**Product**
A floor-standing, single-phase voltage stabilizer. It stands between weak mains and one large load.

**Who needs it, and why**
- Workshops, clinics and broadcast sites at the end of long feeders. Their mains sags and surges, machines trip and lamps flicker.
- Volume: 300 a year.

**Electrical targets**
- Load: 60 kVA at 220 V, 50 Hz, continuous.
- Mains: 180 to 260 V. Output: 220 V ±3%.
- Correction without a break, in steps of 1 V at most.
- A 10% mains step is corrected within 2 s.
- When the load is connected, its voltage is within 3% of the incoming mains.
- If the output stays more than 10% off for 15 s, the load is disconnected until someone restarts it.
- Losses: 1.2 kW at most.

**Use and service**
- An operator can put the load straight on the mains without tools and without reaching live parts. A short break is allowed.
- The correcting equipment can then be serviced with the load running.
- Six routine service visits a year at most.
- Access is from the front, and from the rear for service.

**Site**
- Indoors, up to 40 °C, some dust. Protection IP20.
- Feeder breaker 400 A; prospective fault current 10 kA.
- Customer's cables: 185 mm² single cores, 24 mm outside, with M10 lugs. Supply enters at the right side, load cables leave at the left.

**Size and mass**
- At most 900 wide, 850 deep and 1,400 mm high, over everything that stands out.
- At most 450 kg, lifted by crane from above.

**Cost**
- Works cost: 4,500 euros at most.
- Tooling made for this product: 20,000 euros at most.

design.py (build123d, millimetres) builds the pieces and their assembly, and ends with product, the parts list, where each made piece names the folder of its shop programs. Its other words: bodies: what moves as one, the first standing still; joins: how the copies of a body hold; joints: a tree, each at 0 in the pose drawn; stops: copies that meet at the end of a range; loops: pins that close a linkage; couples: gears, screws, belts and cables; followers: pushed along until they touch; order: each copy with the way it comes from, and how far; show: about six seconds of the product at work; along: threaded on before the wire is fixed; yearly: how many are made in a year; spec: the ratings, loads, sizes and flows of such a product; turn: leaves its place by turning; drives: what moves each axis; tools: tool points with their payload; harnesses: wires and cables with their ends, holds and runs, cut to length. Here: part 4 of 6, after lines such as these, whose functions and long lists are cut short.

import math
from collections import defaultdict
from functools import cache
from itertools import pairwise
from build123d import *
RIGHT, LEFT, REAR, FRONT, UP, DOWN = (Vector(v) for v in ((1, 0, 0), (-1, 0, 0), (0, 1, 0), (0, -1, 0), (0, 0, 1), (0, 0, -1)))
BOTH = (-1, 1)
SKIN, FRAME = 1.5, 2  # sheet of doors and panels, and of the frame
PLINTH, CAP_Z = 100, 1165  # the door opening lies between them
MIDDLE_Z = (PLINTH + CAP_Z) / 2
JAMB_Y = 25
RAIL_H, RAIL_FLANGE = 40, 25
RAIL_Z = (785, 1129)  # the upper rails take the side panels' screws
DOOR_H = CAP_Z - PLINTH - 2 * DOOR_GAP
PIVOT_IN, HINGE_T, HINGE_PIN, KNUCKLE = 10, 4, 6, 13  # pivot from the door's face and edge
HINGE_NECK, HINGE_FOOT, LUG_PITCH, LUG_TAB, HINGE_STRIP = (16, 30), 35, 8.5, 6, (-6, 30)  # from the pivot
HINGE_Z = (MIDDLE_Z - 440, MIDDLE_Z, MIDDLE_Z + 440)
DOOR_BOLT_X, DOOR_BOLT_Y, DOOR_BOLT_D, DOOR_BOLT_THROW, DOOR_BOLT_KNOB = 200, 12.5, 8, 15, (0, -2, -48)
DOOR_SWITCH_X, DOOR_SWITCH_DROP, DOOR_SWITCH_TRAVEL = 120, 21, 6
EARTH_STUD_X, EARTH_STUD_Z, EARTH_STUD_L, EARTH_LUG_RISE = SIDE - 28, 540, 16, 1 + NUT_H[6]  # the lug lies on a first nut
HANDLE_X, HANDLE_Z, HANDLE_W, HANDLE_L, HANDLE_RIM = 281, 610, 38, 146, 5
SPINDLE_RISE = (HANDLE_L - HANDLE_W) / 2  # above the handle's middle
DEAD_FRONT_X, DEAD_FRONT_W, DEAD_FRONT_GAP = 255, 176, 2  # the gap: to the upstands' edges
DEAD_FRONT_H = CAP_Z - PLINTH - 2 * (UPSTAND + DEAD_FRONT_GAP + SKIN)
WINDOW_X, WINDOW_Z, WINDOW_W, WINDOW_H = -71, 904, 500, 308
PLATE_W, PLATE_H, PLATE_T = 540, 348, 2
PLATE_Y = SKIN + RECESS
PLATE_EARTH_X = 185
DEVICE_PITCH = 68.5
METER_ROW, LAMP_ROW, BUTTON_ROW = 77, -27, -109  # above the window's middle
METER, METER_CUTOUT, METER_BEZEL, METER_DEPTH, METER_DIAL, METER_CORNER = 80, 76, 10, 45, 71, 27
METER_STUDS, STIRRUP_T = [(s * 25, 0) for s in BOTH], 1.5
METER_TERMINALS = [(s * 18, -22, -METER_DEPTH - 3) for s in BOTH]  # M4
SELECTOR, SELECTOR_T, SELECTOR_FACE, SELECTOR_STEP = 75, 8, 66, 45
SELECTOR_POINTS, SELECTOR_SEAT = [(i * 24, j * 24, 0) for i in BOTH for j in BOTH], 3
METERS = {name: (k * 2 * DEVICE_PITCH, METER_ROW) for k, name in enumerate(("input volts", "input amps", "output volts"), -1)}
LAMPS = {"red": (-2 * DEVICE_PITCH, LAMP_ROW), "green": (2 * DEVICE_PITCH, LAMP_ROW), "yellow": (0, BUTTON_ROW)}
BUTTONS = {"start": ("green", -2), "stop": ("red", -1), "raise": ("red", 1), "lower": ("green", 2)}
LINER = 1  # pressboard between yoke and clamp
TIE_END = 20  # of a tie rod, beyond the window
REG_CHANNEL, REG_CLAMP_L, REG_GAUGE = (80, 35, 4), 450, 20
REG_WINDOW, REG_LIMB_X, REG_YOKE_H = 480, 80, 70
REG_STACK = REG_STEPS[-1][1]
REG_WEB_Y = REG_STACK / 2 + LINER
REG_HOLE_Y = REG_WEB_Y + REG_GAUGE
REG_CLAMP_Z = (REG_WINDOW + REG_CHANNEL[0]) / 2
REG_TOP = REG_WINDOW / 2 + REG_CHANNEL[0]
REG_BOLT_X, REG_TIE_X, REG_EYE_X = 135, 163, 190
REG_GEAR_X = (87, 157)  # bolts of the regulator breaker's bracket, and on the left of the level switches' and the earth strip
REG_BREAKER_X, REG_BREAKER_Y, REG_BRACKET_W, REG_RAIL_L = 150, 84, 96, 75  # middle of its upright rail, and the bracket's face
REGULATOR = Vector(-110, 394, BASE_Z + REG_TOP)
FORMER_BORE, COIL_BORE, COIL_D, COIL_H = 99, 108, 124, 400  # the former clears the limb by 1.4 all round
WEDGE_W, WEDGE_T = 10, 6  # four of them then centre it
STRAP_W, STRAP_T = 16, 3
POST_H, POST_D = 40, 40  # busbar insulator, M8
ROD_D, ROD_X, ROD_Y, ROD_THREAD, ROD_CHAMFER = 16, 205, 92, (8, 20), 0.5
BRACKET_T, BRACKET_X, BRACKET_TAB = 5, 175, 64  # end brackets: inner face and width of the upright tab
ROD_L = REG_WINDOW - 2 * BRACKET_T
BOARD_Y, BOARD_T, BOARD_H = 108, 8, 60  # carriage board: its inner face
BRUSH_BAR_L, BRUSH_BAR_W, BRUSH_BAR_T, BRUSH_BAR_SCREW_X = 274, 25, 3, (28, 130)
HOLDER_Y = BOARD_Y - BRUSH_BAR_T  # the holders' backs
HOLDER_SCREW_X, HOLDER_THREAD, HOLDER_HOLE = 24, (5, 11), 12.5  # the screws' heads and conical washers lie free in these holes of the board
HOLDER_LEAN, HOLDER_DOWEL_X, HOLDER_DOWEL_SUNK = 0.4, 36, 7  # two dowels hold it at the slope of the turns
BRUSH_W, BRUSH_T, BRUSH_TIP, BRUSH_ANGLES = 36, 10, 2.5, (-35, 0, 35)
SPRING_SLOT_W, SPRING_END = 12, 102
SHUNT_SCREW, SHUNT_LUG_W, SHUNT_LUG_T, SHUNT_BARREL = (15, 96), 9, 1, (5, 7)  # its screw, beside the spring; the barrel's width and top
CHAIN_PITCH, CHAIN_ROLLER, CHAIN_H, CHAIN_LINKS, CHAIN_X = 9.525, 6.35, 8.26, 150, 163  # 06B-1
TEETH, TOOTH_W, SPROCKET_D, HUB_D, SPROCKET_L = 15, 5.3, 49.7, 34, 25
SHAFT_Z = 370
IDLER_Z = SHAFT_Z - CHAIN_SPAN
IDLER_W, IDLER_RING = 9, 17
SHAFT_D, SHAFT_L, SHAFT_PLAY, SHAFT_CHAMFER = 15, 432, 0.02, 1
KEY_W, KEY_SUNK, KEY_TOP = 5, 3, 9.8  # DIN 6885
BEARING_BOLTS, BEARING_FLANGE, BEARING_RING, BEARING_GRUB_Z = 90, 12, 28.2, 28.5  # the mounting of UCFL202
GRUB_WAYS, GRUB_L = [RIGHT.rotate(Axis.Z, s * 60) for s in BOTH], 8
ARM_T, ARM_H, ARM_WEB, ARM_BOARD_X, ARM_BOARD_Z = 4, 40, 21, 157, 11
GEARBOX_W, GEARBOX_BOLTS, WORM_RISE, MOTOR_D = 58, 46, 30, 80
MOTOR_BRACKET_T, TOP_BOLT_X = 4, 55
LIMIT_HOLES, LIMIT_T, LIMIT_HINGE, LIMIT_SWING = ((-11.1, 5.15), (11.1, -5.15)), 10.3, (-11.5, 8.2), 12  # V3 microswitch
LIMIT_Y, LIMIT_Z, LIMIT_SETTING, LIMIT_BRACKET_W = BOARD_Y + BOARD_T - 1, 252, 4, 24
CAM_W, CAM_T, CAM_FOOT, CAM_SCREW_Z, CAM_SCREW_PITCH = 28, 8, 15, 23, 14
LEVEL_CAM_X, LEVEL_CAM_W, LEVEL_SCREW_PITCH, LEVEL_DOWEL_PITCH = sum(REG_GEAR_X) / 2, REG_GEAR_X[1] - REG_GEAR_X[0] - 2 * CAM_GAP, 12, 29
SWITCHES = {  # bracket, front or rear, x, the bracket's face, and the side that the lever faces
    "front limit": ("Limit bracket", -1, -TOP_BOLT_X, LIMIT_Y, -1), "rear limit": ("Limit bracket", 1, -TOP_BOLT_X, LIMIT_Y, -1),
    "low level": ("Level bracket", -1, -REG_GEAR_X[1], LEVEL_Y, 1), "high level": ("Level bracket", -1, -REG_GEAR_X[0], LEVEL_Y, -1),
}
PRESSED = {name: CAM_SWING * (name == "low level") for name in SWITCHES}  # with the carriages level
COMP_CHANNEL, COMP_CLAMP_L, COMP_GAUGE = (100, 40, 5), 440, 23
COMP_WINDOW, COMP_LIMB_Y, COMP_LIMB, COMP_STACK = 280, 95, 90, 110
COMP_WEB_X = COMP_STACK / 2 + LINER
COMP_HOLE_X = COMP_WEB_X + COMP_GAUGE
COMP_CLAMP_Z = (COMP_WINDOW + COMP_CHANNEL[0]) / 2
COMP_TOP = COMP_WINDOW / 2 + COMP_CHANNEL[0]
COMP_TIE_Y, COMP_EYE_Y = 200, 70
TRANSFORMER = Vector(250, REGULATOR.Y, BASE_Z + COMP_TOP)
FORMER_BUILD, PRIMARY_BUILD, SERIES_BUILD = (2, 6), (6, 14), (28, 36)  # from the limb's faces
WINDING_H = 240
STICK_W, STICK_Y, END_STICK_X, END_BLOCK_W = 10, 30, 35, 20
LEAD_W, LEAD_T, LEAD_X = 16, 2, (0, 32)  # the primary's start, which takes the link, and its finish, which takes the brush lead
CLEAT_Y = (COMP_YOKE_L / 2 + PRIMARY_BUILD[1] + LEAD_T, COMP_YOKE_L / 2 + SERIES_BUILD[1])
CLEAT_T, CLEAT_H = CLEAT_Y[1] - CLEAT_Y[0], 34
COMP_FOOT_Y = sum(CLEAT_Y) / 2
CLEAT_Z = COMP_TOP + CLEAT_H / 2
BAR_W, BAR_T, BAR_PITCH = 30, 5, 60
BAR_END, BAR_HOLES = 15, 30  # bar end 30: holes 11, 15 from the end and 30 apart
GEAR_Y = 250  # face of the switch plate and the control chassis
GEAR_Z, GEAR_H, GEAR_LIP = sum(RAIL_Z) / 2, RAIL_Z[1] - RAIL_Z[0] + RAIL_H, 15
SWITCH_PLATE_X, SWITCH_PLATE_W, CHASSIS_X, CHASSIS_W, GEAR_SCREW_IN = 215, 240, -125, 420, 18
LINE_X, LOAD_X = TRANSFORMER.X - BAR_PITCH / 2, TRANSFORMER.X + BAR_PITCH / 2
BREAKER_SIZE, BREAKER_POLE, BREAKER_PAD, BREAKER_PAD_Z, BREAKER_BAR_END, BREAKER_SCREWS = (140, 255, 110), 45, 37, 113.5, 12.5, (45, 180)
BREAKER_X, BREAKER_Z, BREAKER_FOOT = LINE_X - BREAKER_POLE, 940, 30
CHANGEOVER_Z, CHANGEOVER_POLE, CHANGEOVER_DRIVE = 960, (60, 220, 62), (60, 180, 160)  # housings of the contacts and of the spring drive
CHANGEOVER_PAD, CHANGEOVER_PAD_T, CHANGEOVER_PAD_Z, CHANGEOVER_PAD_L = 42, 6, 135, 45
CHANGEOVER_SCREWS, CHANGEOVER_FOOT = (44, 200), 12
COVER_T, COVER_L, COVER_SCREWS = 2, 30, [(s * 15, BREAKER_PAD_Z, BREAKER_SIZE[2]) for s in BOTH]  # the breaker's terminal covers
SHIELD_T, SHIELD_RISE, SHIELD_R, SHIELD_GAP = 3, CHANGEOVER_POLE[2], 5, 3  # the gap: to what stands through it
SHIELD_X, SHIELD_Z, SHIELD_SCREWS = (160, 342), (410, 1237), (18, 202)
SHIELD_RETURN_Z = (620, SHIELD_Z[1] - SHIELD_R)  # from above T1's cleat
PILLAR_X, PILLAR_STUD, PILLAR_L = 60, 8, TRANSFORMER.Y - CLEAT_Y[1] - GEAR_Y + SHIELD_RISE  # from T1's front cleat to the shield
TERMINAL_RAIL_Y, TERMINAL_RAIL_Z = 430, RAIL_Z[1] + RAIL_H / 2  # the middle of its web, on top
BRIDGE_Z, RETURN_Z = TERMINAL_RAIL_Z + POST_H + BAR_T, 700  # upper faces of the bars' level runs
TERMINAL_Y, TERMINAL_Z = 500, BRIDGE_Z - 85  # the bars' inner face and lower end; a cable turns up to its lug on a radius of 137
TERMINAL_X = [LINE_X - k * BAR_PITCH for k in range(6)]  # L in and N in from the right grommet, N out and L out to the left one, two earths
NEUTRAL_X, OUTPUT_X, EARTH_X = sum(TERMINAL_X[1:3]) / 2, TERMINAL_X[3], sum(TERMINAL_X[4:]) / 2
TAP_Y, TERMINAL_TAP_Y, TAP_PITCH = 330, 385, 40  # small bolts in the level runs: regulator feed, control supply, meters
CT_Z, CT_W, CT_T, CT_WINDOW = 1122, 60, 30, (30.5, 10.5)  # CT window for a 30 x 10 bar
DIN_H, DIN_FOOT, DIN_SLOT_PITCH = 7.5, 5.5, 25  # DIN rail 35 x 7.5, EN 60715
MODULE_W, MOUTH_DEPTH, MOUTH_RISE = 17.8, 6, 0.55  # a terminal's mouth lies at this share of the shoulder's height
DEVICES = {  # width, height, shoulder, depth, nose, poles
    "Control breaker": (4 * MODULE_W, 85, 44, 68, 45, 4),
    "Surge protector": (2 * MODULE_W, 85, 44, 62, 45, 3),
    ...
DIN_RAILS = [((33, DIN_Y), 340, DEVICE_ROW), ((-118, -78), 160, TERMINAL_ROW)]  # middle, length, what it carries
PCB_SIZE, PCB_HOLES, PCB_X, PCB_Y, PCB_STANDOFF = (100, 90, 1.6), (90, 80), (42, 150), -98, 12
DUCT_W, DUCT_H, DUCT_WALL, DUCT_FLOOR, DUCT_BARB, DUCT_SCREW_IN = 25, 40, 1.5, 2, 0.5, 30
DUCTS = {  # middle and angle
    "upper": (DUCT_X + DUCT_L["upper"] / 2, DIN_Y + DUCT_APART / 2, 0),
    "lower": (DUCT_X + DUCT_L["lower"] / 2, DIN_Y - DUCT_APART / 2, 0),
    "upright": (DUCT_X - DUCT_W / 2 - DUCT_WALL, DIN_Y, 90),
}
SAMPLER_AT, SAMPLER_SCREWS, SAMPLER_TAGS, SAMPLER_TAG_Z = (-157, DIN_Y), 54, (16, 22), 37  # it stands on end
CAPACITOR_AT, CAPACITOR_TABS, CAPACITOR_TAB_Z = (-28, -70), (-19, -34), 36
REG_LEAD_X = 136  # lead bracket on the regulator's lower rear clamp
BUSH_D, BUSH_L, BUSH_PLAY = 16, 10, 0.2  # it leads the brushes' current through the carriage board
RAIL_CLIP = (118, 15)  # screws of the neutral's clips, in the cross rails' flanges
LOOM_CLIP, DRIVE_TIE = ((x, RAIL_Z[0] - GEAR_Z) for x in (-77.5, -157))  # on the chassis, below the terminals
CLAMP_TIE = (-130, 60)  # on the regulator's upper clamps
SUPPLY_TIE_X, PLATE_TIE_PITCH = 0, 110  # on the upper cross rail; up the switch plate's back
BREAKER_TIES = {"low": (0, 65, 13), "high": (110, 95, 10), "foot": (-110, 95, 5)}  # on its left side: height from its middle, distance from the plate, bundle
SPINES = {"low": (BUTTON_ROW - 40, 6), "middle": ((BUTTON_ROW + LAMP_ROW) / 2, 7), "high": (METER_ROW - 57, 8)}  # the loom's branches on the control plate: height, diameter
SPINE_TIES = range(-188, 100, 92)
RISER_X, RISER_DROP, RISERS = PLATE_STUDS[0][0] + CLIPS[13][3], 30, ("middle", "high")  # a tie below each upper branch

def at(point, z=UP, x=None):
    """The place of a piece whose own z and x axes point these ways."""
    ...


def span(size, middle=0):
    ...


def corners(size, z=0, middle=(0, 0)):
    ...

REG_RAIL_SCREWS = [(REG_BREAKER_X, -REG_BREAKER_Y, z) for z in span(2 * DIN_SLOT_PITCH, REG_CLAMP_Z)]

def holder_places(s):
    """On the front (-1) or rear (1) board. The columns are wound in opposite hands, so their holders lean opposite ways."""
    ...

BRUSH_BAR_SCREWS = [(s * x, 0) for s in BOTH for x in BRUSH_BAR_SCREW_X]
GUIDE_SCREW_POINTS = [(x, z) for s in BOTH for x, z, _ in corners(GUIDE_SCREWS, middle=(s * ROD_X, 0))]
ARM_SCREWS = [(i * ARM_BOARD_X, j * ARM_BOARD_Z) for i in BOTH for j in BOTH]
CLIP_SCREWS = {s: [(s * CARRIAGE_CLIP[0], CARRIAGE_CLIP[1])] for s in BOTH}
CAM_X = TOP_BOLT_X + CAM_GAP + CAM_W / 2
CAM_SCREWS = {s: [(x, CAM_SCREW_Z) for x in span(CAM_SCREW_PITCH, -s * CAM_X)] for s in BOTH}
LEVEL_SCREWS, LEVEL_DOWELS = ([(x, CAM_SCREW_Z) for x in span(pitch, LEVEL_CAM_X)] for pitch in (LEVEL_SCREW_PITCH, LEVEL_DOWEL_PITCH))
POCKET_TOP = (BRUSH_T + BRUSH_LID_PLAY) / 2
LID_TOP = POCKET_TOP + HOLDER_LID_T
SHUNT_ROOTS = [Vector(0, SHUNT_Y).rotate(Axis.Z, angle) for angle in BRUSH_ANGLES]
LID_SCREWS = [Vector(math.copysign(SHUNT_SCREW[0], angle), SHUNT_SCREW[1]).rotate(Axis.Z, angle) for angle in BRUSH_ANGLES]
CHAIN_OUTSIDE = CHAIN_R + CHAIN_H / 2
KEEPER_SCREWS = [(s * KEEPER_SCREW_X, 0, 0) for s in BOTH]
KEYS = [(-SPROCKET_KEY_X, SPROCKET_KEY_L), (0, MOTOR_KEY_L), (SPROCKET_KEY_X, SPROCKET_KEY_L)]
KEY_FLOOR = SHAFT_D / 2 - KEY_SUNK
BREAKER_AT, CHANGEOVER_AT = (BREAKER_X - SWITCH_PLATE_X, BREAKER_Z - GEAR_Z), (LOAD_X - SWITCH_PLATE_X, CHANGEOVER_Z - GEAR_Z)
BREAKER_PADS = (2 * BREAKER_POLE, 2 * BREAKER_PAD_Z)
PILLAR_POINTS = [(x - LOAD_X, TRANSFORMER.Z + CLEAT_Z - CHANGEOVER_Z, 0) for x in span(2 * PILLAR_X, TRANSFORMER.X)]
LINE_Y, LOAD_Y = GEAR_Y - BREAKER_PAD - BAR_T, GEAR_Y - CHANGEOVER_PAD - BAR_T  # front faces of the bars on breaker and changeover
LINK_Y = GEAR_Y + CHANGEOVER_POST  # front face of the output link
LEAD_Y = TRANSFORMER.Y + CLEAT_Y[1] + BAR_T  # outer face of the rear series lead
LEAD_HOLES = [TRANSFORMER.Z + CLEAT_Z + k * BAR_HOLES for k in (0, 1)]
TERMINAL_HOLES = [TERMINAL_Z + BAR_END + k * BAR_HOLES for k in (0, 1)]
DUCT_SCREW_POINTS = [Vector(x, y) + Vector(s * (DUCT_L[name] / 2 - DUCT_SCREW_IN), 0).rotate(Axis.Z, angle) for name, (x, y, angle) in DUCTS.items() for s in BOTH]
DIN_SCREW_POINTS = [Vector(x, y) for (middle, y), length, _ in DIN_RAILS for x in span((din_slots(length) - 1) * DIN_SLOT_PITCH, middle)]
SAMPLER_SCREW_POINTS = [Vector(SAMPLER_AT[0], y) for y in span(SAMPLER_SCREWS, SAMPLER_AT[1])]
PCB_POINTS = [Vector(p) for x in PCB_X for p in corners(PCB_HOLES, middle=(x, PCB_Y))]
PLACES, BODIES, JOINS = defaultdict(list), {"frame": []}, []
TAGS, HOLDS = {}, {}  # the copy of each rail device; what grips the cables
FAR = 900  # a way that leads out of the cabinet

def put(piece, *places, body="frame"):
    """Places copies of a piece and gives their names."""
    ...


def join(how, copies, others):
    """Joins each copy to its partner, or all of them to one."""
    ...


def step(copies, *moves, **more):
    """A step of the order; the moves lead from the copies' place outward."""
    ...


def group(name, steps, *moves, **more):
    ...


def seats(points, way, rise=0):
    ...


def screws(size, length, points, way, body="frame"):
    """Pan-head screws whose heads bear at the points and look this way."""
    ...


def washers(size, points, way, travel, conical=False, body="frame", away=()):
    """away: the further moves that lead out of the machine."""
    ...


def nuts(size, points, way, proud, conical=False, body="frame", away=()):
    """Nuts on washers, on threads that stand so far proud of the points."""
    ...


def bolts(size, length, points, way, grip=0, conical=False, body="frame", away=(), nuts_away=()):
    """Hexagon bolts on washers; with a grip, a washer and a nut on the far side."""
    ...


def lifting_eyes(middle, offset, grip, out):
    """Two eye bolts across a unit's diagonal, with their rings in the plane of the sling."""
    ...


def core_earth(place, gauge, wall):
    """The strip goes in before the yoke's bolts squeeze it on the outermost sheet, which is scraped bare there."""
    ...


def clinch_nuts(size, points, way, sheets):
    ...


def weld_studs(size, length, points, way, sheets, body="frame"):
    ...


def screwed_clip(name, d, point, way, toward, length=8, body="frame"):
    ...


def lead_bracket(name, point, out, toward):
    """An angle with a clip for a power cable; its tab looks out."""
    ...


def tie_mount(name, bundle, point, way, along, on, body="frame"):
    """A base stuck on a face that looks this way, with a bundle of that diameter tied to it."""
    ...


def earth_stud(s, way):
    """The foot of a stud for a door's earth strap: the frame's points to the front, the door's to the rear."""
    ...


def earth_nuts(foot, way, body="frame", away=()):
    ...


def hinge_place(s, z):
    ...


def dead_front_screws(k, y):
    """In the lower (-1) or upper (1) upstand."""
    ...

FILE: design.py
def transformer():
    """T1: two limbs, each with a primary inside and a series winding outside; varnished as one."""
    o, half = TRANSFORMER, COMP_WINDOW / 2

    def yoke(k):
        core = put("Transformer yoke", at(o + UP * k * (half + COMP_LIMB / 2), UP, REAR))
        steps = [step(core)]
        for s in BOTH:
            liner = put("Transformer liner", at(o + (s * (COMP_WEB_X - LINER / 2), 0, k * half), UP * k, REAR))
            clamp = put("Transformer clamp", at(o + (s * COMP_WEB_X, 0, k * COMP_CLAMP_Z), UP * k, FRONT * s * k))
            steps += [step(join("glue", liner, core), RIGHT * s * 50), step(clamp, RIGHT * s * 50)]
        if k > 0:
            steps += core_earth(at(o + (COMP_WEB_X, 0, COMP_TOP), UP, FRONT), COMP_GAUGE, COMP_CHANNEL[2])
        x = COMP_WEB_X + COMP_CHANNEL[2]
        return steps + bolts(10, 140, [o + (x, s * COMP_TIE_Y, k * COMP_CLAMP_Z) for s in BOTH], RIGHT, grip=2 * x)

    turns = [at(o, UP, RIGHT * s) for s in BOTH]  # the front coil is the rear one turned round
    middles = [turned * Pos(0, COMP_LIMB_Y, 0) for turned in turns]
    series = put("Series winding", *middles)
    link = put("Series link", Pos(o + (-COMP_STACK / 2 - SERIES_BUILD[1] - BAR_T / 2, 0, (BAR_W - WINDING_H) / 2)))
    coils = [step(join("solder", series, link)), step(link, LEFT * 50)]  # brazed before the primaries go in
    for s, turned, winding in zip(BOTH, turns, series):
        coils.append(step(join("solder", put("Series lead", turned * Pos(BAR_PITCH / 2, CLEAT_Y[1], CLEAT_Z)), [winding]), REAR * s * 50))
    for s, turned, limb, winding in zip(BOTH, turns, middles, series):
        primary, duct = put("Primary winding", limb), (PRIMARY_BUILD[1] + SERIES_BUILD[0]) / 2
        leads = put("Primary lead", *[turned * Pos(-x, CLEAT_Y[0] - LEAD_T, CLEAT_Z) for x in LEAD_X])
        sticks = [limb * Pos(p) for p in corners((COMP_STACK + 2 * duct, 2 * STICK_Y))]
        sticks = put("Duct stick", *sticks, *[limb * at((END_STICK_X * k, k * (COMP_LIMB / 2 + duct), 0), UP, REAR) for k in BOTH])
        former = join("glue", put("Transformer former", limb), primary)
        inner = [step(former), step(primary, in_place="wound"), step(join("solder", leads, primary), REAR * s * 50)]
        coils += group(primary[0].lower(), inner + [step(join("glue", sticks, primary), UP * 300)], UP * 400)
        join("glue", sticks, [winding])
        for k in BOTH:
            blocks = corners((COMP_STACK + PRIMARY_BUILD[0] + SERIES_BUILD[1], 2 * STICK_Y), k * (COMP_WINDOW + WINDING_H) / 4)
            coils.append(step(join("glue", put("End block", *[limb * Pos(p) for p in blocks]), [winding]), UP * k * 50))
    steps = group("transformer lower yoke", yoke(-1))
    limbs = put("Transformer limb", *[middle * Rot(0, 0, 90) for middle in middles])
    steps += [step(join("glue", limbs, ["Transformer yoke-1"]), UP * 100)] + group("transformer coils", coils, UP * 400)
    join("glue", ["Transformer former-1", "Transformer former-2"], ["Transformer yoke-1"])
    ties = (2 * COMP_HOLE_X, 2 * COMP_TIE_Y)
    steps.append(step(put("Transformer tie rod", *[Pos(o + p) for p in corners(ties, half + TIE_END)]), UP * 400))
    steps += group("transformer upper yoke", yoke(1), UP * 250)
    join("glue", limbs, ["Transformer yoke-2"])
    for k in BOTH:
        steps += nuts(10, [o + p for p in corners(ties, -k * (half + COMP_CHANNEL[2]))], DOWN * k, TIE_END - COMP_CHANNEL[2])
    steps.append(step(put("Lead cleat", *[at(o + (0, s * COMP_FOOT_Y, CLEAT_Z), UP, RIGHT * s) for s in BOTH]), UP * 100))
    heads = [o + p for p in corners((2 * COMP_HOLE_X, 2 * COMP_FOOT_Y), COMP_TOP + CLEAT_H)]
    for s, name, point in zip(BOTH, ("front cleat", "rear cleat"), heads):
        steps += lead_bracket(name, point, LEFT, FRONT * s)
    steps += bolts(8, 55, [p + UP * FRAME for p in heads[:2]], UP, grip=FRAME + CLEAT_H + COMP_CHANNEL[2])
    steps += bolts(8, 55, heads[2:], UP, grip=CLEAT_H + COMP_CHANNEL[2])
    for name, z in (("T1 foot", -half), ("T1 head", COMP_TOP)):
        point = o + (-COMP_HOLE_X, 0, z)
        steps += lead_bracket(name, point, LEFT, REAR)
        steps += bolts(8, 20, [point + UP * FRAME], UP, grip=FRAME + COMP_CHANNEL[2], away=[UP * 50, LEFT * 80], nuts_away=[DOWN * 30, LEFT * 80])
    steps.append(step(put("Primary link", Pos(o + UP * CLEAT_Z)), UP * 100))
    for s in BOTH:
        for x, plies in zip(LEAD_X, (2, 1)):
            steps += bolts(6, 35, [o + (-s * x, s * CLEAT_Y[1], CLEAT_Z)], REAR * s, grip=CLEAT_T + plies * LEAD_T, conical=True)
    return steps + lifting_eyes(o + UP * COMP_TOP, Vector(COMP_HOLE_X, -COMP_EYE_Y), COMP_CHANNEL[2], RIGHT)

def regulator_core():
    """T2: two columns in parallel between clamped yokes; varnished as one."""
    o, half, web = REGULATOR, REG_WINDOW / 2, REG_WEB_Y + REG_CHANNEL[2]

    def yoke(k, piece):
        core = put("Regulator yoke", Pos(o + UP * k * (half + REG_YOKE_H / 2)))
        steps, clamps = [step(core)], {}
        for s in BOTH:
            liner = put("Regulator liner", at(o + (0, s * (REG_WEB_Y - LINER / 2), k * half), UP * k))
            clamps[s] = put(piece, at(o + (0, s * REG_WEB_Y, k * REG_CLAMP_Z), UP * k, RIGHT * s * k))
            steps.append(step(join("glue", liner, core), REAR * s * 50))
        out = FRONT * k  # the upper strap ends in front, beside its breaker; the lower one at the rear
        seat = [o + out * web + UP * k * REG_CLAMP_Z]
        steps += [step(clamps[k], out * -50)] + group(piece.lower(), [step(clamps[-k])] + weld_studs(8, 12, seat, out, clamps[-k]), out * 50)
        if k > 0:
            steps += core_earth(Pos(o + (-REG_GEAR_X[0], REG_WEB_Y, REG_TOP)), REG_GAUGE, REG_CHANNEL[2])
        steps += bolts(10, 120, [o + (s * REG_BOLT_X, -web, k * REG_CLAMP_Z) for s in BOTH], FRONT, grip=2 * web)
        return steps + [step(put("Insulator", *seats(seat, out)), out * 50)]

    pair, formers = [], put("Regulator former", *[Pos(o + (s * REG_LIMB_X, 0, -half)) for s in BOTH])
    straps = put("Coil strap", *[at(o + UP * k * COIL_H / 2, UP * k, LEFT) for k in BOTH])
    for s, hand, former in zip(BOTH, ("left", "right"), formers):
        winding = put(f"Regulator winding {hand}", Pos(o + (s * REG_LIMB_X, 0, -COIL_H / 2)))
        column = [step(join("glue", [former], winding)), step(winding, in_place="wound")]
        pair += group(f"{hand} column", column, *[RIGHT * 100] * (s > 0))
        join("solder", straps, winding)
    pair += [step([strap], UP * k * 50) for k, strap in zip(BOTH, straps)]
    for k in BOTH:
        collars = put("Coil collar", *[at(o + (s * REG_LIMB_X, 0, k * COIL_H / 2), UP * k, LEFT * s) for s in BOTH])
        pair.append(step(join("glue", collars, formers), UP * k * 100))
    steps = group("regulator lower yoke", yoke(-1, "Regulator clamp lower"))
    limbs = put("Regulator limb", *[Pos(o + RIGHT * s * REG_LIMB_X) for s in BOTH])
    steps += [step(join("glue", limbs, ["Regulator yoke-1"]), UP * 100)] + group("columns", pair, UP * 600)
    join("glue", formers, ["Regulator yoke-1"])
    wedges = [limb * place for limb in PLACES["Regulator limb"] for place in PolarLocations((REG_STACK + WEDGE_T) / 2, 4)]
    steps.append(step(join("glue", put("Limb wedge", *wedges), limbs), UP * 600))
    ties = (2 * REG_TIE_X, 2 * REG_HOLE_Y)
    steps.append(step(put("Regulator tie rod", *[Pos(o + p) for p in corners(ties, half + TIE_END)]), UP * 600))
    steps += group("regulator upper yoke", yoke(1, "Regulator clamp upper"), UP * 100)
    join("glue", limbs, ["Regulator yoke-2"])
    for k in BOTH:
        for s in BOTH:
            ends = [o + (x, s * REG_HOLE_Y, k * (half + REG_CHANNEL[2])) for x in span(ties[0])]
            steps += nuts(10, ends, UP * k, TIE_END - REG_CHANNEL[2], away=[REAR * s * 80])
        steps += bolts(8, 16, [o + (0, -k * (web + POST_H + STRAP_T), k * REG_CLAMP_Z)], FRONT * k, conical=True)
    return steps


def brush_holder(place, body):
    """Three sprung brushes under a lid; each screw clamps a shunt's lug and the lid on the holder."""
    up = Plane(place).z_dir
    holder = put("Brush holder", place, body=body)
    dowels = put("Dowel", *[place * at((s * HOLDER_DOWEL_X, HOLDER_Y - HOLDER_DOWEL_SUNK, 0), REAR) for s in BOTH], body=body)
    steps = [step(holder), step(join("press", dowels, holder), Plane(place).y_dir * 20)]
    for angle, root, screw in zip(BRUSH_ANGLES, SHUNT_ROOTS, LID_SCREWS):
        pocket = place * Rot(0, 0, angle)
        brush, spring = put("Brush", pocket, body=body), put("Brush spring", pocket * at((0, SPRING_END, 0), FRONT), body=body)
        shunt = join("glue", put("Brush shunt", place * at(root + UP * BRUSH_T / 2, UP, screw - root), body=body), brush)  # tamped in with conducting cement
        steps += group(brush[0].lower(), [step(brush), step(shunt, up * 20), step(spring, Plane(pocket).y_dir * 30)], up * 40)
    steps.append(step(put("Holder lid", place * Pos(0, 0, POCKET_TOP), body=body), Plane(place).y_dir * 80))
    heads = [place * Pos(screw + UP * (LID_TOP + SHUNT_LUG_T)) for screw in LID_SCREWS]
    return steps + [step(put("Screw M4x10", *heads, body=body), up * 30)]


def carriage(s, body):
    """A board with two brush holders on two guide rods; the front one faces the other way. Screws in metal are set with thread locker.
    The holders are clamped on the bar metal to metal, under conical washers; other screws hold the bar on the board."""
    turned, out = at(REGULATOR, UP, RIGHT * s), REAR * s

    def points(y, places):
        return [(turned * Pos(x, y, z)).position for x, z in places]

    def put_on(piece, *places):
        return put(piece, *[turned * place for place in places], body=body)

    back = BOARD_Y + BOARD_T
    steps = [step(put_on("Rear carriage board" if s > 0 else "Carriage board", Pos(0, BOARD_Y, 0))), step(put_on("Brush bar", Pos(0, HOLDER_Y, 0)), out * -30)]
    steps.append(step(put_on("Terminal bush", at((0, BOARD_Y, 0), REAR)), out * 20))
    steps += bolts(8, 30, points(HOLDER_Y, [(0, 0)]), -out, grip=BRUSH_BAR_T + BUSH_L, conical=True, body=body)
    steps += screws(4, 16, points(HOLDER_Y, BRUSH_BAR_SCREWS), -out, body) + nuts(4, points(back, BRUSH_BAR_SCREWS), out, 20, body=body)
    steps += screwed_clip(body, 8, *points(back, CLIP_SCREWS[s]), out, RIGHT, 16, body)
    steps.append(step(put("Nut M4", *seats(points(BOARD_Y, CLIP_SCREWS[s]), -out), body=body), out * -12))
    cam = at(REGULATOR + (-CAM_X, s * (back + CAM_T / 2), 0), FRONT)
    steps += [step(put("Limit cam", cam, body=body), out * 20)] + screws(4, 20, points(back + CAM_T, CAM_SCREWS[s]), out, body)
    steps.append(step(put("Nut M4", *seats(points(BOARD_Y, CAM_SCREWS[s]), -out), body=body), out * -12))
    if s < 0:
        cam = put("Level cam", at(REGULATOR + (-LEVEL_CAM_X, CAM_T / 2 - BOARD_Y, 0), FRONT), body=body)
        dowels = join("press", put("Dowel", *seats(points(back, LEVEL_DOWELS), -out), body=body), cam)
        steps += group("level cam", [step(cam), step(dowels, out * 20)], out * -30) + screws(4, 20, points(back, LEVEL_SCREWS), out, body)
        steps.append(step(put("Nut M4", *seats(points(BOARD_Y - CAM_T, LEVEL_SCREWS), -out), body=body), out * -12))
    for k, holder in zip(BOTH, holder_places(s)):
        steps += group(f"{body}, {'left' if k * s < 0 else 'right'} holder", brush_holder(turned * holder, body), out * -50)
        heads = on_face(turned * holder, [(x, BOARD_Y) for x in span(2 * HOLDER_SCREW_X)])
        washer, rise = washers(5, heads, out, 30, conical=True, body=body)
        steps += [washer, step(put("Cap screw M5x14", *seats(heads, out, rise), body=body), out * 30)]
    steps.append(step(put_on("Guide block", *[Pos(k * ROD_X, ROD_Y, 0) for k in BOTH]), out * -50))
    steps += screws(5, 20, points(back, GUIDE_SCREW_POINTS), out, body)
    rods = put("Guide rod", *[turned * Pos(k * ROD_X, ROD_Y, 0) for k in BOTH])
    steps.append(step(rods, UP * 400))
    for j in BOTH:
        buffers = put("Buffer", *[turned * at((k * ROD_X, ROD_Y, j * ROD_L / 2), DOWN * j) for k in BOTH])
        steps.append(step(join("press", buffers, rods), UP * j * 30))
    return steps


def drive_shaft():
    """The shaft with its gearmotor and sprockets."""
    o = REGULATOR + UP * SHAFT_Z
    steps = [step(put("Drive shaft", Pos(o), body="shaft"))]
    steps += [step(put(f"Parallel key {length}", Pos(o + (x, 0, KEY_FLOOR)), body="shaft"), UP * 20) for x, length in KEYS]
    steps.append(step(put("Gearmotor case", Pos(o)) + put("Gearmotor hub", Pos(o), body="shaft"), RIGHT * 300))
    steps.append(step(put("Motor bracket", Pos(REGULATOR + (GEARBOX_W / 2, 0, REG_TOP))), RIGHT * 300))
    steps += bolts(6, 16, [o + (GEARBOX_W / 2 + MOTOR_BRACKET_T, y, z) for y, z, _ in corners((GEARBOX_BOLTS, GEARBOX_BOLTS))], RIGHT, conical=True)
    for s in BOTH:
        steps.append(step(put("Sprocket", at(o + RIGHT * s * CHAIN_X, LEFT * s, UP), body="shaft"), RIGHT * s * 120))
    grubs = [Pos(o + (s * (CHAIN_X - SPROCKET_L / 2), 0, KEY_FLOOR + KEY_W + GRUB_L)) for s in BOTH]
    return steps + [step(put("Set screw", *grubs, body="shaft"), UP * 20)]


def cam_switch(name, bracket, s, x, face, side):
    """A lever switch on its bracket, which hangs from an upper clamp."""
    out, foot = REAR * s, REGULATOR + (x, s * REG_HOLE_Y, REG_TOP)
    seat = at(REGULATOR + (x, s * face + (s - side) * LIMIT_T / 2, LIMIT_Z), REAR * side, UP)
    lever = seat * Pos(LIMIT_HINGE) * Rot(0, 0, -PRESSED[name]) * Pos(-Vector(LIMIT_HINGE))
    holes = on_face(seat, LIMIT_HOLES, LIMIT_T / 2)
    steps = [step(put(bracket, at(foot, UP, RIGHT * s))), step(put("Limit switch body", seat) + put("Limit switch lever", lever, body=name), out * 30)]
    steps += screws(3, 16, [p + out * LIMIT_T / 2 for p in holes], out)
    steps.append(step(put("Nut M3", *seats(holes, -out, LIMIT_T / 2 + FRAME)), out * -6))
    return group(name, steps, out * 150) + bolts(8, 20, [foot + UP * FRAME], UP, grip=FRAME + REG_CHANNEL[2], nuts_away=[DOWN * 5, LEFT * side * 24, out * 120])


def regulator():
    o, wall = REGULATOR, REG_CHANNEL[2]
    steps = regulator_core()

    def bracket(piece, s, k):
        return [step(put(piece, at(o + (s * BRACKET_X, 0, k * ROD_L / 2), UP * k, RIGHT * s)))]

    def bracket_bolts(k):
        heads = [[o + (x, s * REG_HOLE_Y, k * ROD_L / 2) for x in span(2 * ROD_X)] for s in BOTH]
        return [one for s, pair in zip(BOTH, heads) for one in bolts(8, 25, pair, DOWN * k, grip=BRACKET_T + wall, conical=True, nuts_away=[REAR * s * 80])]

    for s, body in zip(BOTH, ("left idler", "right idler")):
        axle, inward = o + (s * CHAIN_X, 0, IDLER_Z), LEFT * s
        idler = bracket("Idler bracket", s, -1) + [step(put("Idler spacer", at(o + (s * BRACKET_X, 0, IDLER_Z), inward)), inward * 30)]
        wheel = put("Idler ring", at(axle - inward * IDLER_W / 2, inward)) + put("Idler wheel", at(axle, inward, DOWN), body=body)
        idler += [step(wheel, inward * 30), step(put("Bolt M10x35", at(axle + inward * IDLER_W / 2, inward)), inward * 50)]
        steps += group(body, idler + nuts(10, [o + (s * (BRACKET_X + BRACKET_T), 0, IDLER_Z)], -inward, 20, conical=True), inward * -120)
    steps += bracket_bolts(-1) + group("drive shaft", drive_shaft(), UP * 100)
    steps += bolts(8, 25, [o + (TOP_BOLT_X, s * REG_HOLE_Y, REG_TOP + MOTOR_BRACKET_T) for s in BOTH], UP, grip=MOTOR_BRACKET_T + wall, conical=True)
    for s, name in zip(BOTH, ("left head", "right head")):
        out, holes = RIGHT * s, [o + (s * BRACKET_X, 0, z) for z in span(BEARING_BOLTS, SHAFT_Z)]
        steps += group(name, bracket("Head bracket", s, 1) + bolts(10, 35, holes, -out), out * 100)
        seat = at(o + (s * (BRACKET_X + BRACKET_T), 0, SHAFT_Z), out, UP)
        steps.append(step(put("Bearing housing", seat) + put("Bearing ring", seat, body="shaft"), out * 80))
        steps += nuts(10, [p + out * (BRACKET_T + BEARING_FLANGE) for p in holes], out, 40, conical=True)
        for way in GRUB_WAYS:
            grub = seat * at(way * ((SHAFT_D - SHAFT_PLAY) / 2 + GRUB_L) + UP * BEARING_GRUB_Z, way, UP)
            steps.append(step(put("Set screw", grub, body="shaft"), Plane(grub).z_dir * 20))
    steps += bracket_bolts(1)
    steps.append(step(put("Chain", *[at(o + (s * CHAIN_X, 0, SHAFT_Z), RIGHT, UP) for s in BOTH]), in_place="opened"))
    for s, body in zip(BOTH, ("front carriage", "rear carriage")):
        out = REAR * s
        grips = [o + (k * s * CHAIN_X, s * CHAIN_OUTSIDE, 0) for k in BOTH]
        for k, grip in zip(BOTH, grips):
            steps.append(step(put("Chain arm", at(grip, UP * k, RIGHT * k * s), body=body), RIGHT * k * s * 100))
            steps.append(step(put("Chain keeper", at(grip - out * CHAIN_H, UP, RIGHT * s), body=body), RIGHT * k * s * 100))
        heads = seats([p + hole for p in grips for hole in KEEPER_SCREWS], out, ARM_T)
        steps.append(step(put("Cap screw M4x20", *heads, body=body), out * 22, UP * 60, out * 150))
        steps += group(body, carriage(s, body), out * 150)
        holes = [o + (x, s * BOARD_Y, z) for x, z in ARM_SCREWS]
        steps += screws(5, 20, [p + out * BOARD_T for p in holes], out, body)
        for k in BOTH:
            steps.append(step(put("Lock nut M5", *seats(holes[k > 0::2], -out, ARM_T), body=body), out * -10, UP * k * 60, out * 150))
    for k in BOTH:
        steps += bolts(8, 20, [o + p for p in corners((2 * ROD_X, 2 * ROD_Y), k * REG_WINDOW / 2)], UP * k, conical=True)
    fitting = {name: cam_switch(name, *place) for name, place in SWITCHES.items()}
    steps += [one for name in reversed(SWITCHES) for one in fitting[name]]
    point = o + (REG_LEAD_X, REG_HOLE_Y, -REG_WINDOW / 2)
    steps += lead_bracket("T2 foot", point, REAR, DOWN)
    steps += bolts(8, 20, [point + UP * FRAME], UP, grip=FRAME + wall, away=[REAR * 120], nuts_away=[LEFT * 45, REAR * 120])
    face = at(o + (REG_BREAKER_X, -REG_BREAKER_Y, REG_CLAMP_Z), FRONT, UP)
    rail = put(f"DIN rail {REG_RAIL_L}", face)
    mount = [step(put("Breaker bracket", Pos(o))), step(rail, FRONT * 30)] + screws(4, 8, [o + p + FRONT for p in REG_RAIL_SCREWS], FRONT)
    steps += group("breaker bracket", mount, FRONT * 100)
    steps += bolts(8, 20, [o + (x, -REG_HOLE_Y, REG_TOP + FRAME) for x in REG_GEAR_X], UP)
    for s, x in zip(BOTH, REG_GEAR_X):
        steps += nuts(8, [o + (x, -REG_HOLE_Y, REG_TOP - wall)], DOWN, 16, away=[RIGHT * s * 25, FRONT * 120])
    steps += lifting_eyes(o + UP * REG_TOP, Vector(-REG_EYE_X, REG_HOLE_Y), wall, REAR)
    for s, name, n in ((-1, "front clamp", 1), (1, "rear clamp", 2)):
        along = (REAR + RIGHT * (s < 0)).normalized()  # in front, the harness comes in aslant, past the level cam
        steps += tie_mount(name, 9, o + (CLAMP_TIE[0], s * CLAMP_TIE[1], REG_TOP), UP, along, f"Regulator clamp upper-{n}")
    return steps


def regulator_breaker():
    rail = f"DIN rail {REG_RAIL_L}"
    seat = PLACES[rail][0] * Pos(0, 0, DIN_H)
    breaker = put("Regulator breaker", seat)
    stops = put("End stop", *[seat * Pos(x, 0) for x in span(DEVICES["Regulator breaker"][0] + DEVICES["End stop"][0])])
    TAGS["QR"] = breaker[0]
    return [step(join("snap", copies, [f"{rail}-1"]), FRONT * 400) for copies in (breaker, stops)]


def on_face(face, points, rise=0):
    """Points of an upright plate, in the cabinet."""
    return [(face * Pos(Vector(p) + UP * rise)).position for p in points]


CHANGEOVER = at((LOAD_X, GEAR_Y, CHANGEOVER_Z), FRONT)


def switch_plate():
    face = at((SWITCH_PLATE_X, GEAR_Y, GEAR_Z), FRONT)
    breaker = face * Pos(*BREAKER_AT)
    plate = put("Switch plate", face)
    steps = [step(plate)] + clinch_nuts(5, on_face(breaker, corners(BREAKER_SCREWS, -FRAME)) + on_face(CHANGEOVER, corners(CHANGEOVER_SCREWS, -FRAME)), REAR, plate)
    pads = put("Breaker pad", *[breaker * Pos(p) for p in corners(BREAKER_PADS, BREAKER_PAD)])
    steps.append(step(put("Breaker case", breaker) + pads + put("Breaker operator", breaker), FRONT * 50))
    steps += screws(5, 35, on_face(breaker, corners(BREAKER_SCREWS, BREAKER_FOOT)), FRONT)
    unit = put("Changeover case", CHANGEOVER) + put("Changeover pad", CHANGEOVER * Rot(0, 0, 180), CHANGEOVER) + put("Changeover post", CHANGEOVER)
    steps.append(step(unit + put("Changeover grip", CHANGEOVER, body="changeover"), FRONT * 300))
    return steps + screws(5, 20, on_face(CHANGEOVER, corners(CHANGEOVER_SCREWS, CHANGEOVER_FOOT)), FRONT)


NEUTRAL_TAPS = [Vector(x, TERMINAL_TAP_Y, BRIDGE_Z) for x in span(TAP_PITCH, NEUTRAL_X)]
EARTH_TAPS = [Vector(x, TERMINAL_TAP_Y, TERMINAL_RAIL_Z + BAR_T) for x in span(TAP_PITCH, EARTH_X)]
INPUT_TAP, OUTPUT_TAP = Vector(LINE_X, TAP_Y, BRIDGE_Z), Vector(OUTPUT_X, TERMINAL_TAP_Y, BRIDGE_Z)


def busbars():
    def joint(length, points, way, grip=0, *nuts_away, size=10, away=()):
        return bolts(size, length, points, way, grip, conical=True, away=away, nuts_away=nuts_away)

    posts, earths = ([Vector(x, TERMINAL_RAIL_Y, TERMINAL_RAIL_Z) for x in row] for row in (TERMINAL_X[:4], TERMINAL_X[4:]))
    steps = [step(put("Insulator", *seats(posts, UP)), UP * 200)] + bolts(8, 16, [p + DOWN * FRAME for p in posts], DOWN, away=[DOWN * 30, REAR * 400])
    steps.append(step(put("Earth bar", Pos(EARTH_X, TERMINAL_RAIL_Y, TERMINAL_RAIL_Z)), UP * 200))  # on a bare seat of the rail
    steps += joint(25, [p + UP * BAR_T for p in earths], UP, BAR_T + FRAME, DOWN * 80, REAR * 400, size=8)
    window = Vector(LINE_X, LINE_Y + CT_WINDOW[1] / 2, CT_Z)
    line = [step(put("Input bar", Pos(LINE_X, TERMINAL_Y + BAR_T, TERMINAL_Z))), step(put("Current transformer", Pos(window)), DOWN * 150)]
    steps += group("input bar", line + screws(4, 16, [(LINE_X, LINE_Y + BAR_T + 16, CT_Z + CT_T + 6)], REAR), UP * 300)
    steps.append(step(put("Output link", at((OUTPUT_X, LINK_Y, CHANGEOVER_Z), RIGHT, DOWN)), REAR * 400))
    steps += joint(25, [(LOAD_X, LINK_Y + BAR_T, CHANGEOVER_Z)], REAR)
    steps.append(step(put("Output bar", Pos(OUTPUT_X, TERMINAL_Y + BAR_T, TERMINAL_Z)), UP * 400))
    steps.append(step(put("Neutral bar", Pos(NEUTRAL_X, TERMINAL_RAIL_Y, BRIDGE_Z - BAR_T)), UP * 200))
    steps += joint(20, [p + UP * (POST_H + BAR_T) for p in posts], UP, size=8)
    steps += joint(30, [(OUTPUT_X, LINK_Y, CHANGEOVER_Z)], FRONT, 2 * BAR_T, away=[LEFT * 40, REAR * 400])
    steps.append(step(put("Feed bar", Pos(LINE_X, LINE_Y, LEAD_HOLES[0])), FRONT * 300))
    steps.append(step(put("Return bar", Pos(LOAD_X, LOAD_Y, CHANGEOVER_Z - CHANGEOVER_PAD_Z + BAR_END)), RIGHT * 48, UP * 45, FRONT * FAR))
    steps.append(step(put("Bypass link", at((LINE_X, LOAD_Y, CHANGEOVER_Z + CHANGEOVER_PAD_Z), RIGHT, DOWN)), FRONT * 300))
    steps += joint(20, [(LINE_X, LINE_Y, z) for z in span(2 * BREAKER_PAD_Z, BREAKER_Z)], FRONT)
    steps += joint(20, [(BREAKER_X - BREAKER_POLE, LINE_Y + BAR_T, z) for z in span(2 * BREAKER_PAD_Z, BREAKER_Z)], FRONT)  # the regulator's neutral
    steps += joint(30, [(LOAD_X, LOAD_Y, z) for z in span(2 * CHANGEOVER_PAD_Z, CHANGEOVER_Z)], FRONT, BAR_T + CHANGEOVER_PAD_T, RIGHT * 35, FRONT * 300)
    steps += joint(30, [(LINE_X, LOAD_Y, CHANGEOVER_Z + CHANGEOVER_PAD_Z), (LINE_X, LINE_Y, LEAD_HOLES[1])], FRONT, 2 * BAR_T, UP * 10, LEFT * 60, FRONT * 300)
    steps += joint(30, [(LOAD_X, LEAD_Y + BAR_T, LEAD_HOLES[1])], REAR, 2 * BAR_T)
    steps += joint(50, [(LINE_X, LINE_Y, LEAD_HOLES[0])], FRONT, 2 * BAR_T + CLEAT_T)
    steps += joint(50, [(LOAD_X, LEAD_Y + BAR_T, LEAD_HOLES[0])], REAR, 2 * BAR_T + CLEAT_T)
    lugs = [(p.X, TERMINAL_Y, TERMINAL_HOLES[0] - drop) for row, drop in ((posts, 0), (earths, POST_H)) for p in row]
    steps += joint(35, lugs, FRONT, BAR_T, away=[DOWN * 40, REAR * 300])  # for the user's lugs
    steps += joint(20, [INPUT_TAP, OUTPUT_TAP, *EARTH_TAPS], UP, BAR_T, DOWN * 130, REAR * 400, size=6)
    steps += joint(25, [(LOAD_X, TAP_Y, RETURN_Z)], UP, BAR_T, RIGHT * 200, size=8)
    return steps + joint(25, NEUTRAL_TAPS, UP, BAR_T, DOWN * 130, REAR * 400, size=8)


def shield():
    """With the breaker's covers, it hides the bars, some of which stay live with the wide door open."""
    face = CHANGEOVER * Pos(0, 0, SHIELD_RISE)
    steps = [step(put("Pillar", *seats(on_face(face, PILLAR_POINTS, -PILLAR_L), FRONT)), FRONT * 300)]
    sheet = put("Shield", face)
    side = put("Shield return", at((SHIELD_X[1] - SHIELD_T / 2, GEAR_Y - SHIELD_RISE / 2, sum(SHIELD_RETURN_Z) / 2), RIGHT))
    steps += group("shield", [step(sheet), step(join("glue", side, sheet), REAR * 20)], FRONT * 140, DOWN * 110, FRONT * 300)
    return steps + screws(4, 12, on_face(face, PILLAR_POINTS + corners(SHIELD_SCREWS), SHIELD_T), FRONT)


CHASSIS = at((CHASSIS_X, GEAR_Y, GEAR_Z), FRONT)


def din_row(middle, length, row):
    """A rail with its devices between two end stops."""
    rail = put(f"DIN rail {length}", CHASSIS * Pos(*middle))
    steps = [step(rail, FRONT * 30)] + screws(4, 8, on_face(CHASSIS, [p for p in DIN_SCREW_POINTS if p.Y == middle[1]], 1), FRONT)
    row = {"left stop": "End stop", **row, "right stop": "End stop"}
    x = middle[0] - sum(DEVICES[piece][0] for piece in row.values()) / 2
    for tag, piece in row.items():
        place = CHASSIS * Pos(x + DEVICES[piece][0] / 2, middle[1], DIN_H)
        device = join("snap", put(piece, place), rail)
        steps.append(step(device, FRONT * 100))
        TAGS[tag] = device[0]
        x += DEVICES[piece][0]
    return steps


def control_chassis():
    chassis = put("Control chassis", CHASSIS)
    steps = [step(chassis), step(join("press", put("Standoff M3", *seats(on_face(CHASSIS, PCB_POINTS, -FRAME), FRONT)), chassis), REAR * 20)]
    steps += clinch_nuts(5, on_face(CHASSIS, [LOOM_CLIP], -FRAME), REAR, chassis)
    for rail in DIN_RAILS:
        steps += din_row(*rail)
    steps.append(step(join("snap", put("Breaker lock", *PLACES["Control breaker"]), [TAGS["QF"]]), FRONT * 100))
    steps += [step(put(f"Duct {name}", CHASSIS * Location((x, y, 0), (0, 0, angle))), FRONT * 100) for name, (x, y, angle) in DUCTS.items()]
    steps += screws(4, 8, on_face(CHASSIS, DUCT_SCREW_POINTS, DUCT_FLOOR), FRONT)
    sampler = CHASSIS * Pos(*SAMPLER_AT) * Rot(0, 0, 90)
    steps.append(step(put("Sampling core", sampler) + put("Sampling coil", sampler), FRONT * 100))
    steps += screws(4, 8, on_face(CHASSIS, SAMPLER_SCREW_POINTS, 1), FRONT)
    steps += [step(put("Motor capacitor", CHASSIS * Pos(*CAPACITOR_AT)), FRONT * 100)] + screws(4, 8, on_face(CHASSIS, [CAPACITOR_AT], 2), FRONT)
    rise = PCB_STANDOFF - FRAME
    steps.append(step(put("Control board", *[CHASSIS * Pos(x, PCB_Y, rise) for x in PCB_X]), FRONT * 100))
    steps += screws(3, 8, on_face(CHASSIS, PCB_POINTS, rise + PCB_SIZE[2]), FRONT)
    steps += screwed_clip("chassis clip", 13, *on_face(CHASSIS, [LOOM_CLIP]), FRONT, LEFT)
    return steps + tie_mount("chassis", 12, *on_face(CHASSIS, [DRIVE_TIE]), FRONT, UP, chassis[0])


def cable_holds():
    """The rest of what carries the fixed wiring."""
    steps = []
    for name, z, way in zip(("lower rail", "upper rail"), RAIL_Z, (DOWN, UP)):
        steps += screwed_clip(name, 8, Vector(RAIL_CLIP[0], GEAR_Y + FRAME + RAIL_CLIP[1], z) + way * RAIL_H / 2, way, RIGHT)
    for name, bundle, x, along in (("over chassis", 13, SUPPLY_TIE_X, REAR), ("over plate", 9, BREAKER_X, RIGHT), ("over duct", 4, EARTH_TAPS[0].X, REAR)):
        steps += tie_mount(name, bundle, (x, GEAR_Y + FRAME + RAIL_CLIP[1], RAIL_Z[1] + RAIL_H / 2), UP, along, "Cross rail-2")
    steps += tie_mount("past cam", 6, (REGULATOR.X - LEVEL_CAM_X, GEAR_Y + FRAME + RAIL_CLIP[1], RAIL_Z[0] - RAIL_H / 2), DOWN, RIGHT, "Cross rail-1")
    for k, name in enumerate(("plate low", "plate middle", "plate high"), -1):
        steps += tie_mount(name, 4, (LINE_X, GEAR_Y + FRAME, GEAR_Z + k * PLATE_TIE_PITCH), REAR, UP, "Switch plate-1")
    for (name, (rise, out, bundle)), along in zip(BREAKER_TIES.items(), (FRONT, UP, UP)):
        steps += tie_mount(f"breaker {name}", bundle, (BREAKER_X - BREAKER_SIZE[0] / 2, GEAR_Y - out, BREAKER_Z + rise), LEFT, along, "Breaker case-1")
    return steps + tie_mount("QR", 5, *on_face(PLACES["Regulator breaker"][0], [(MODULE_W, 0)], 48), UP, REAR, TAGS["QR"])


def door_switch():
    seat = at((DOOR_SWITCH_X, JAMB_Y, CAP_Z - DOOR_SWITCH_DROP), FRONT)
    return [step(put("Door switch body", seat) + put("Door switch plunger", seat, body="wide door switch"), REAR * 40), step(put("Door switch nut", seat), FRONT * 50)]


def dead_front():
    """Its ends are tack-welded on; it passes over the changeover's grip."""
    panel = put("Dead front", Pos(0, 0, MIDDLE_Z))
    steps = [step(panel)]
    for k in BOTH:
        end = put("Dead front end", at((DEAD_FRONT_X, JAMB_Y - SKIN, MIDDLE_Z + k * DEAD_FRONT_H / 2), DOWN * k, LEFT * k))
        steps.append(step(join("weld", end, panel), UP * k * 30))
    return group("dead front", steps, FRONT * 200) + screws(5, 8, [p for k in BOTH for p in dead_front_screws(k, JAMB_Y - SKIN)], FRONT)


def covers():
    """The ducts and the breaker's terminals are closed once the fixed wiring is laid."""
    steps = [step(join("snap", put(f"Duct lid {name}", *PLACES[f"Duct {name}"]), [f"Duct {name}-1"]), FRONT * 100) for name in DUCTS]
    ends = [at((BREAKER_X, GEAR_Y, BREAKER_Z), FRONT, RIGHT * s) for s in BOTH]
    steps.append(step(put("Breaker cover", *ends), FRONT * 300))
    return steps + screws(4, 10, [p for end in ends for p in on_face(end, COVER_SCREWS, COVER_T)], FRONT)


WINDOW = at((WINDOW_X, PLATE_Y, WINDOW_Z), FRONT)
HANDLE = at((HANDLE_X, 0, HANDLE_Z + SPINDLE_RISE), FRONT)
PLATE_EARTH = on_face(WINDOW, [(PLATE_EARTH_X, BUTTON_ROW)], -PLATE_T)[0]
STAYS = ("lower stay", "upper stay")

def control_plate():
    def put_on(piece, place):
        return put(piece, place, body="wide door")

    plate = put_on("Control plate", WINDOW)
    steps = [step(plate)] + weld_studs(6, EARTH_STUD_L, [PLATE_EARTH], REAR, plate, "wide door") + earth_nuts(PLATE_EARTH, REAR, "wide door")
    for name, point in METERS.items():
        place = WINDOW * Pos(*point)
        case = put_on("Meter case", place)
        front = join("glue", put_on("Meter dial", place) + put_on("Meter glass", place), case)
        steps += [step(case + front + put("Meter pointer", place, body=name), FRONT * 80), step(put_on("Meter stirrup", place), REAR * 80)]
        studs = on_face(place, METER_STUDS, -METER_DEPTH - STIRRUP_T) + on_face(place, METER_TERMINALS)
        steps.append(step(put("Nut M4", *seats(studs, REAR), body="wide door"), REAR * 20))
    for colour, point in LAMPS.items():
        place = WINDOW * Pos(*point)
        steps += [step(put_on("Lamp body", place) + put_on(f"Lamp lens {colour}", place), FRONT * 60), step(put_on("Lamp nut", place), REAR * 60)]
    for name, (colour, k) in BUTTONS.items():
        place = WINDOW * Pos(k * DEVICE_PITCH, BUTTON_ROW)
        steps.append(step(put_on("Button barrel", place) + put(f"Button {colour}", place, body=f"{name} button"), FRONT * 60))
        steps += [step(put_on("Button nut", place), REAR * 60), step(put_on("Button contacts", place), REAR * 60)]
    place = WINDOW * Pos(0, LAMP_ROW)
    frame = put_on("Selector frame", place)
    steps += [step(put_on("Selector body", place), REAR * 60), step(frame, FRONT * 30)]
    steps += screws(4, 14, on_face(place, SELECTOR_POINTS, SELECTOR_SEAT), FRONT, "wide door")
    steps.append(step(join("glue", put_on("Selector legend", place), frame), FRONT * 30))
    ties = [(f"{row} {n}", bundle, (x, y), RIGHT) for row, (y, bundle) in SPINES.items() for n, x in enumerate(SPINE_TIES, 1)]
    for name, bundle, point, along in ties + [(f"{row} riser", 10, (RISER_X, SPINES[row][0] - RISER_DROP), UP) for row in RISERS]:
        steps += tie_mount(name, bundle, *on_face(WINDOW, [point], -PLATE_T), REAR, along, "Control plate-1", "wide door")
    return steps + [step(put("Selector knob", place * Rot(0, 0, SELECTOR_STEP), body="selector"), FRONT * 30)]


def door_leaf(s, piece, x, body):
    """A door with its hinge lugs and earth stud; the upper lug of each pair bears on the arm."""
    door = put(piece, Pos(x, 0, MIDDLE_Z), body=body)
    sag = LUG_PITCH / 2 - HINGE_T
    strip = join("weld", put("Hinge strip", hinge_place(s, MIDDLE_Z - sag), body=body), door)
    lugs = put("Hinge lug", *[hinge_place(s, lug) for z in HINGE_Z for lug in span(LUG_PITCH, z - sag)], body=body)
    steps = [step(door), step(strip, REAR * 40), step(join("weld", join("weld", lugs, strip), door), REAR * 40)]
    return door, steps + weld_studs(6, EARTH_STUD_L, [earth_stud(s, REAR)], REAR, strip, body)


def door_bolt_place(k):
    return at((DOOR_BOLT_X, DOOR_BOLT_Y, MIDDLE_Z + k * DOOR_H / 2), UP * k, RIGHT * k)
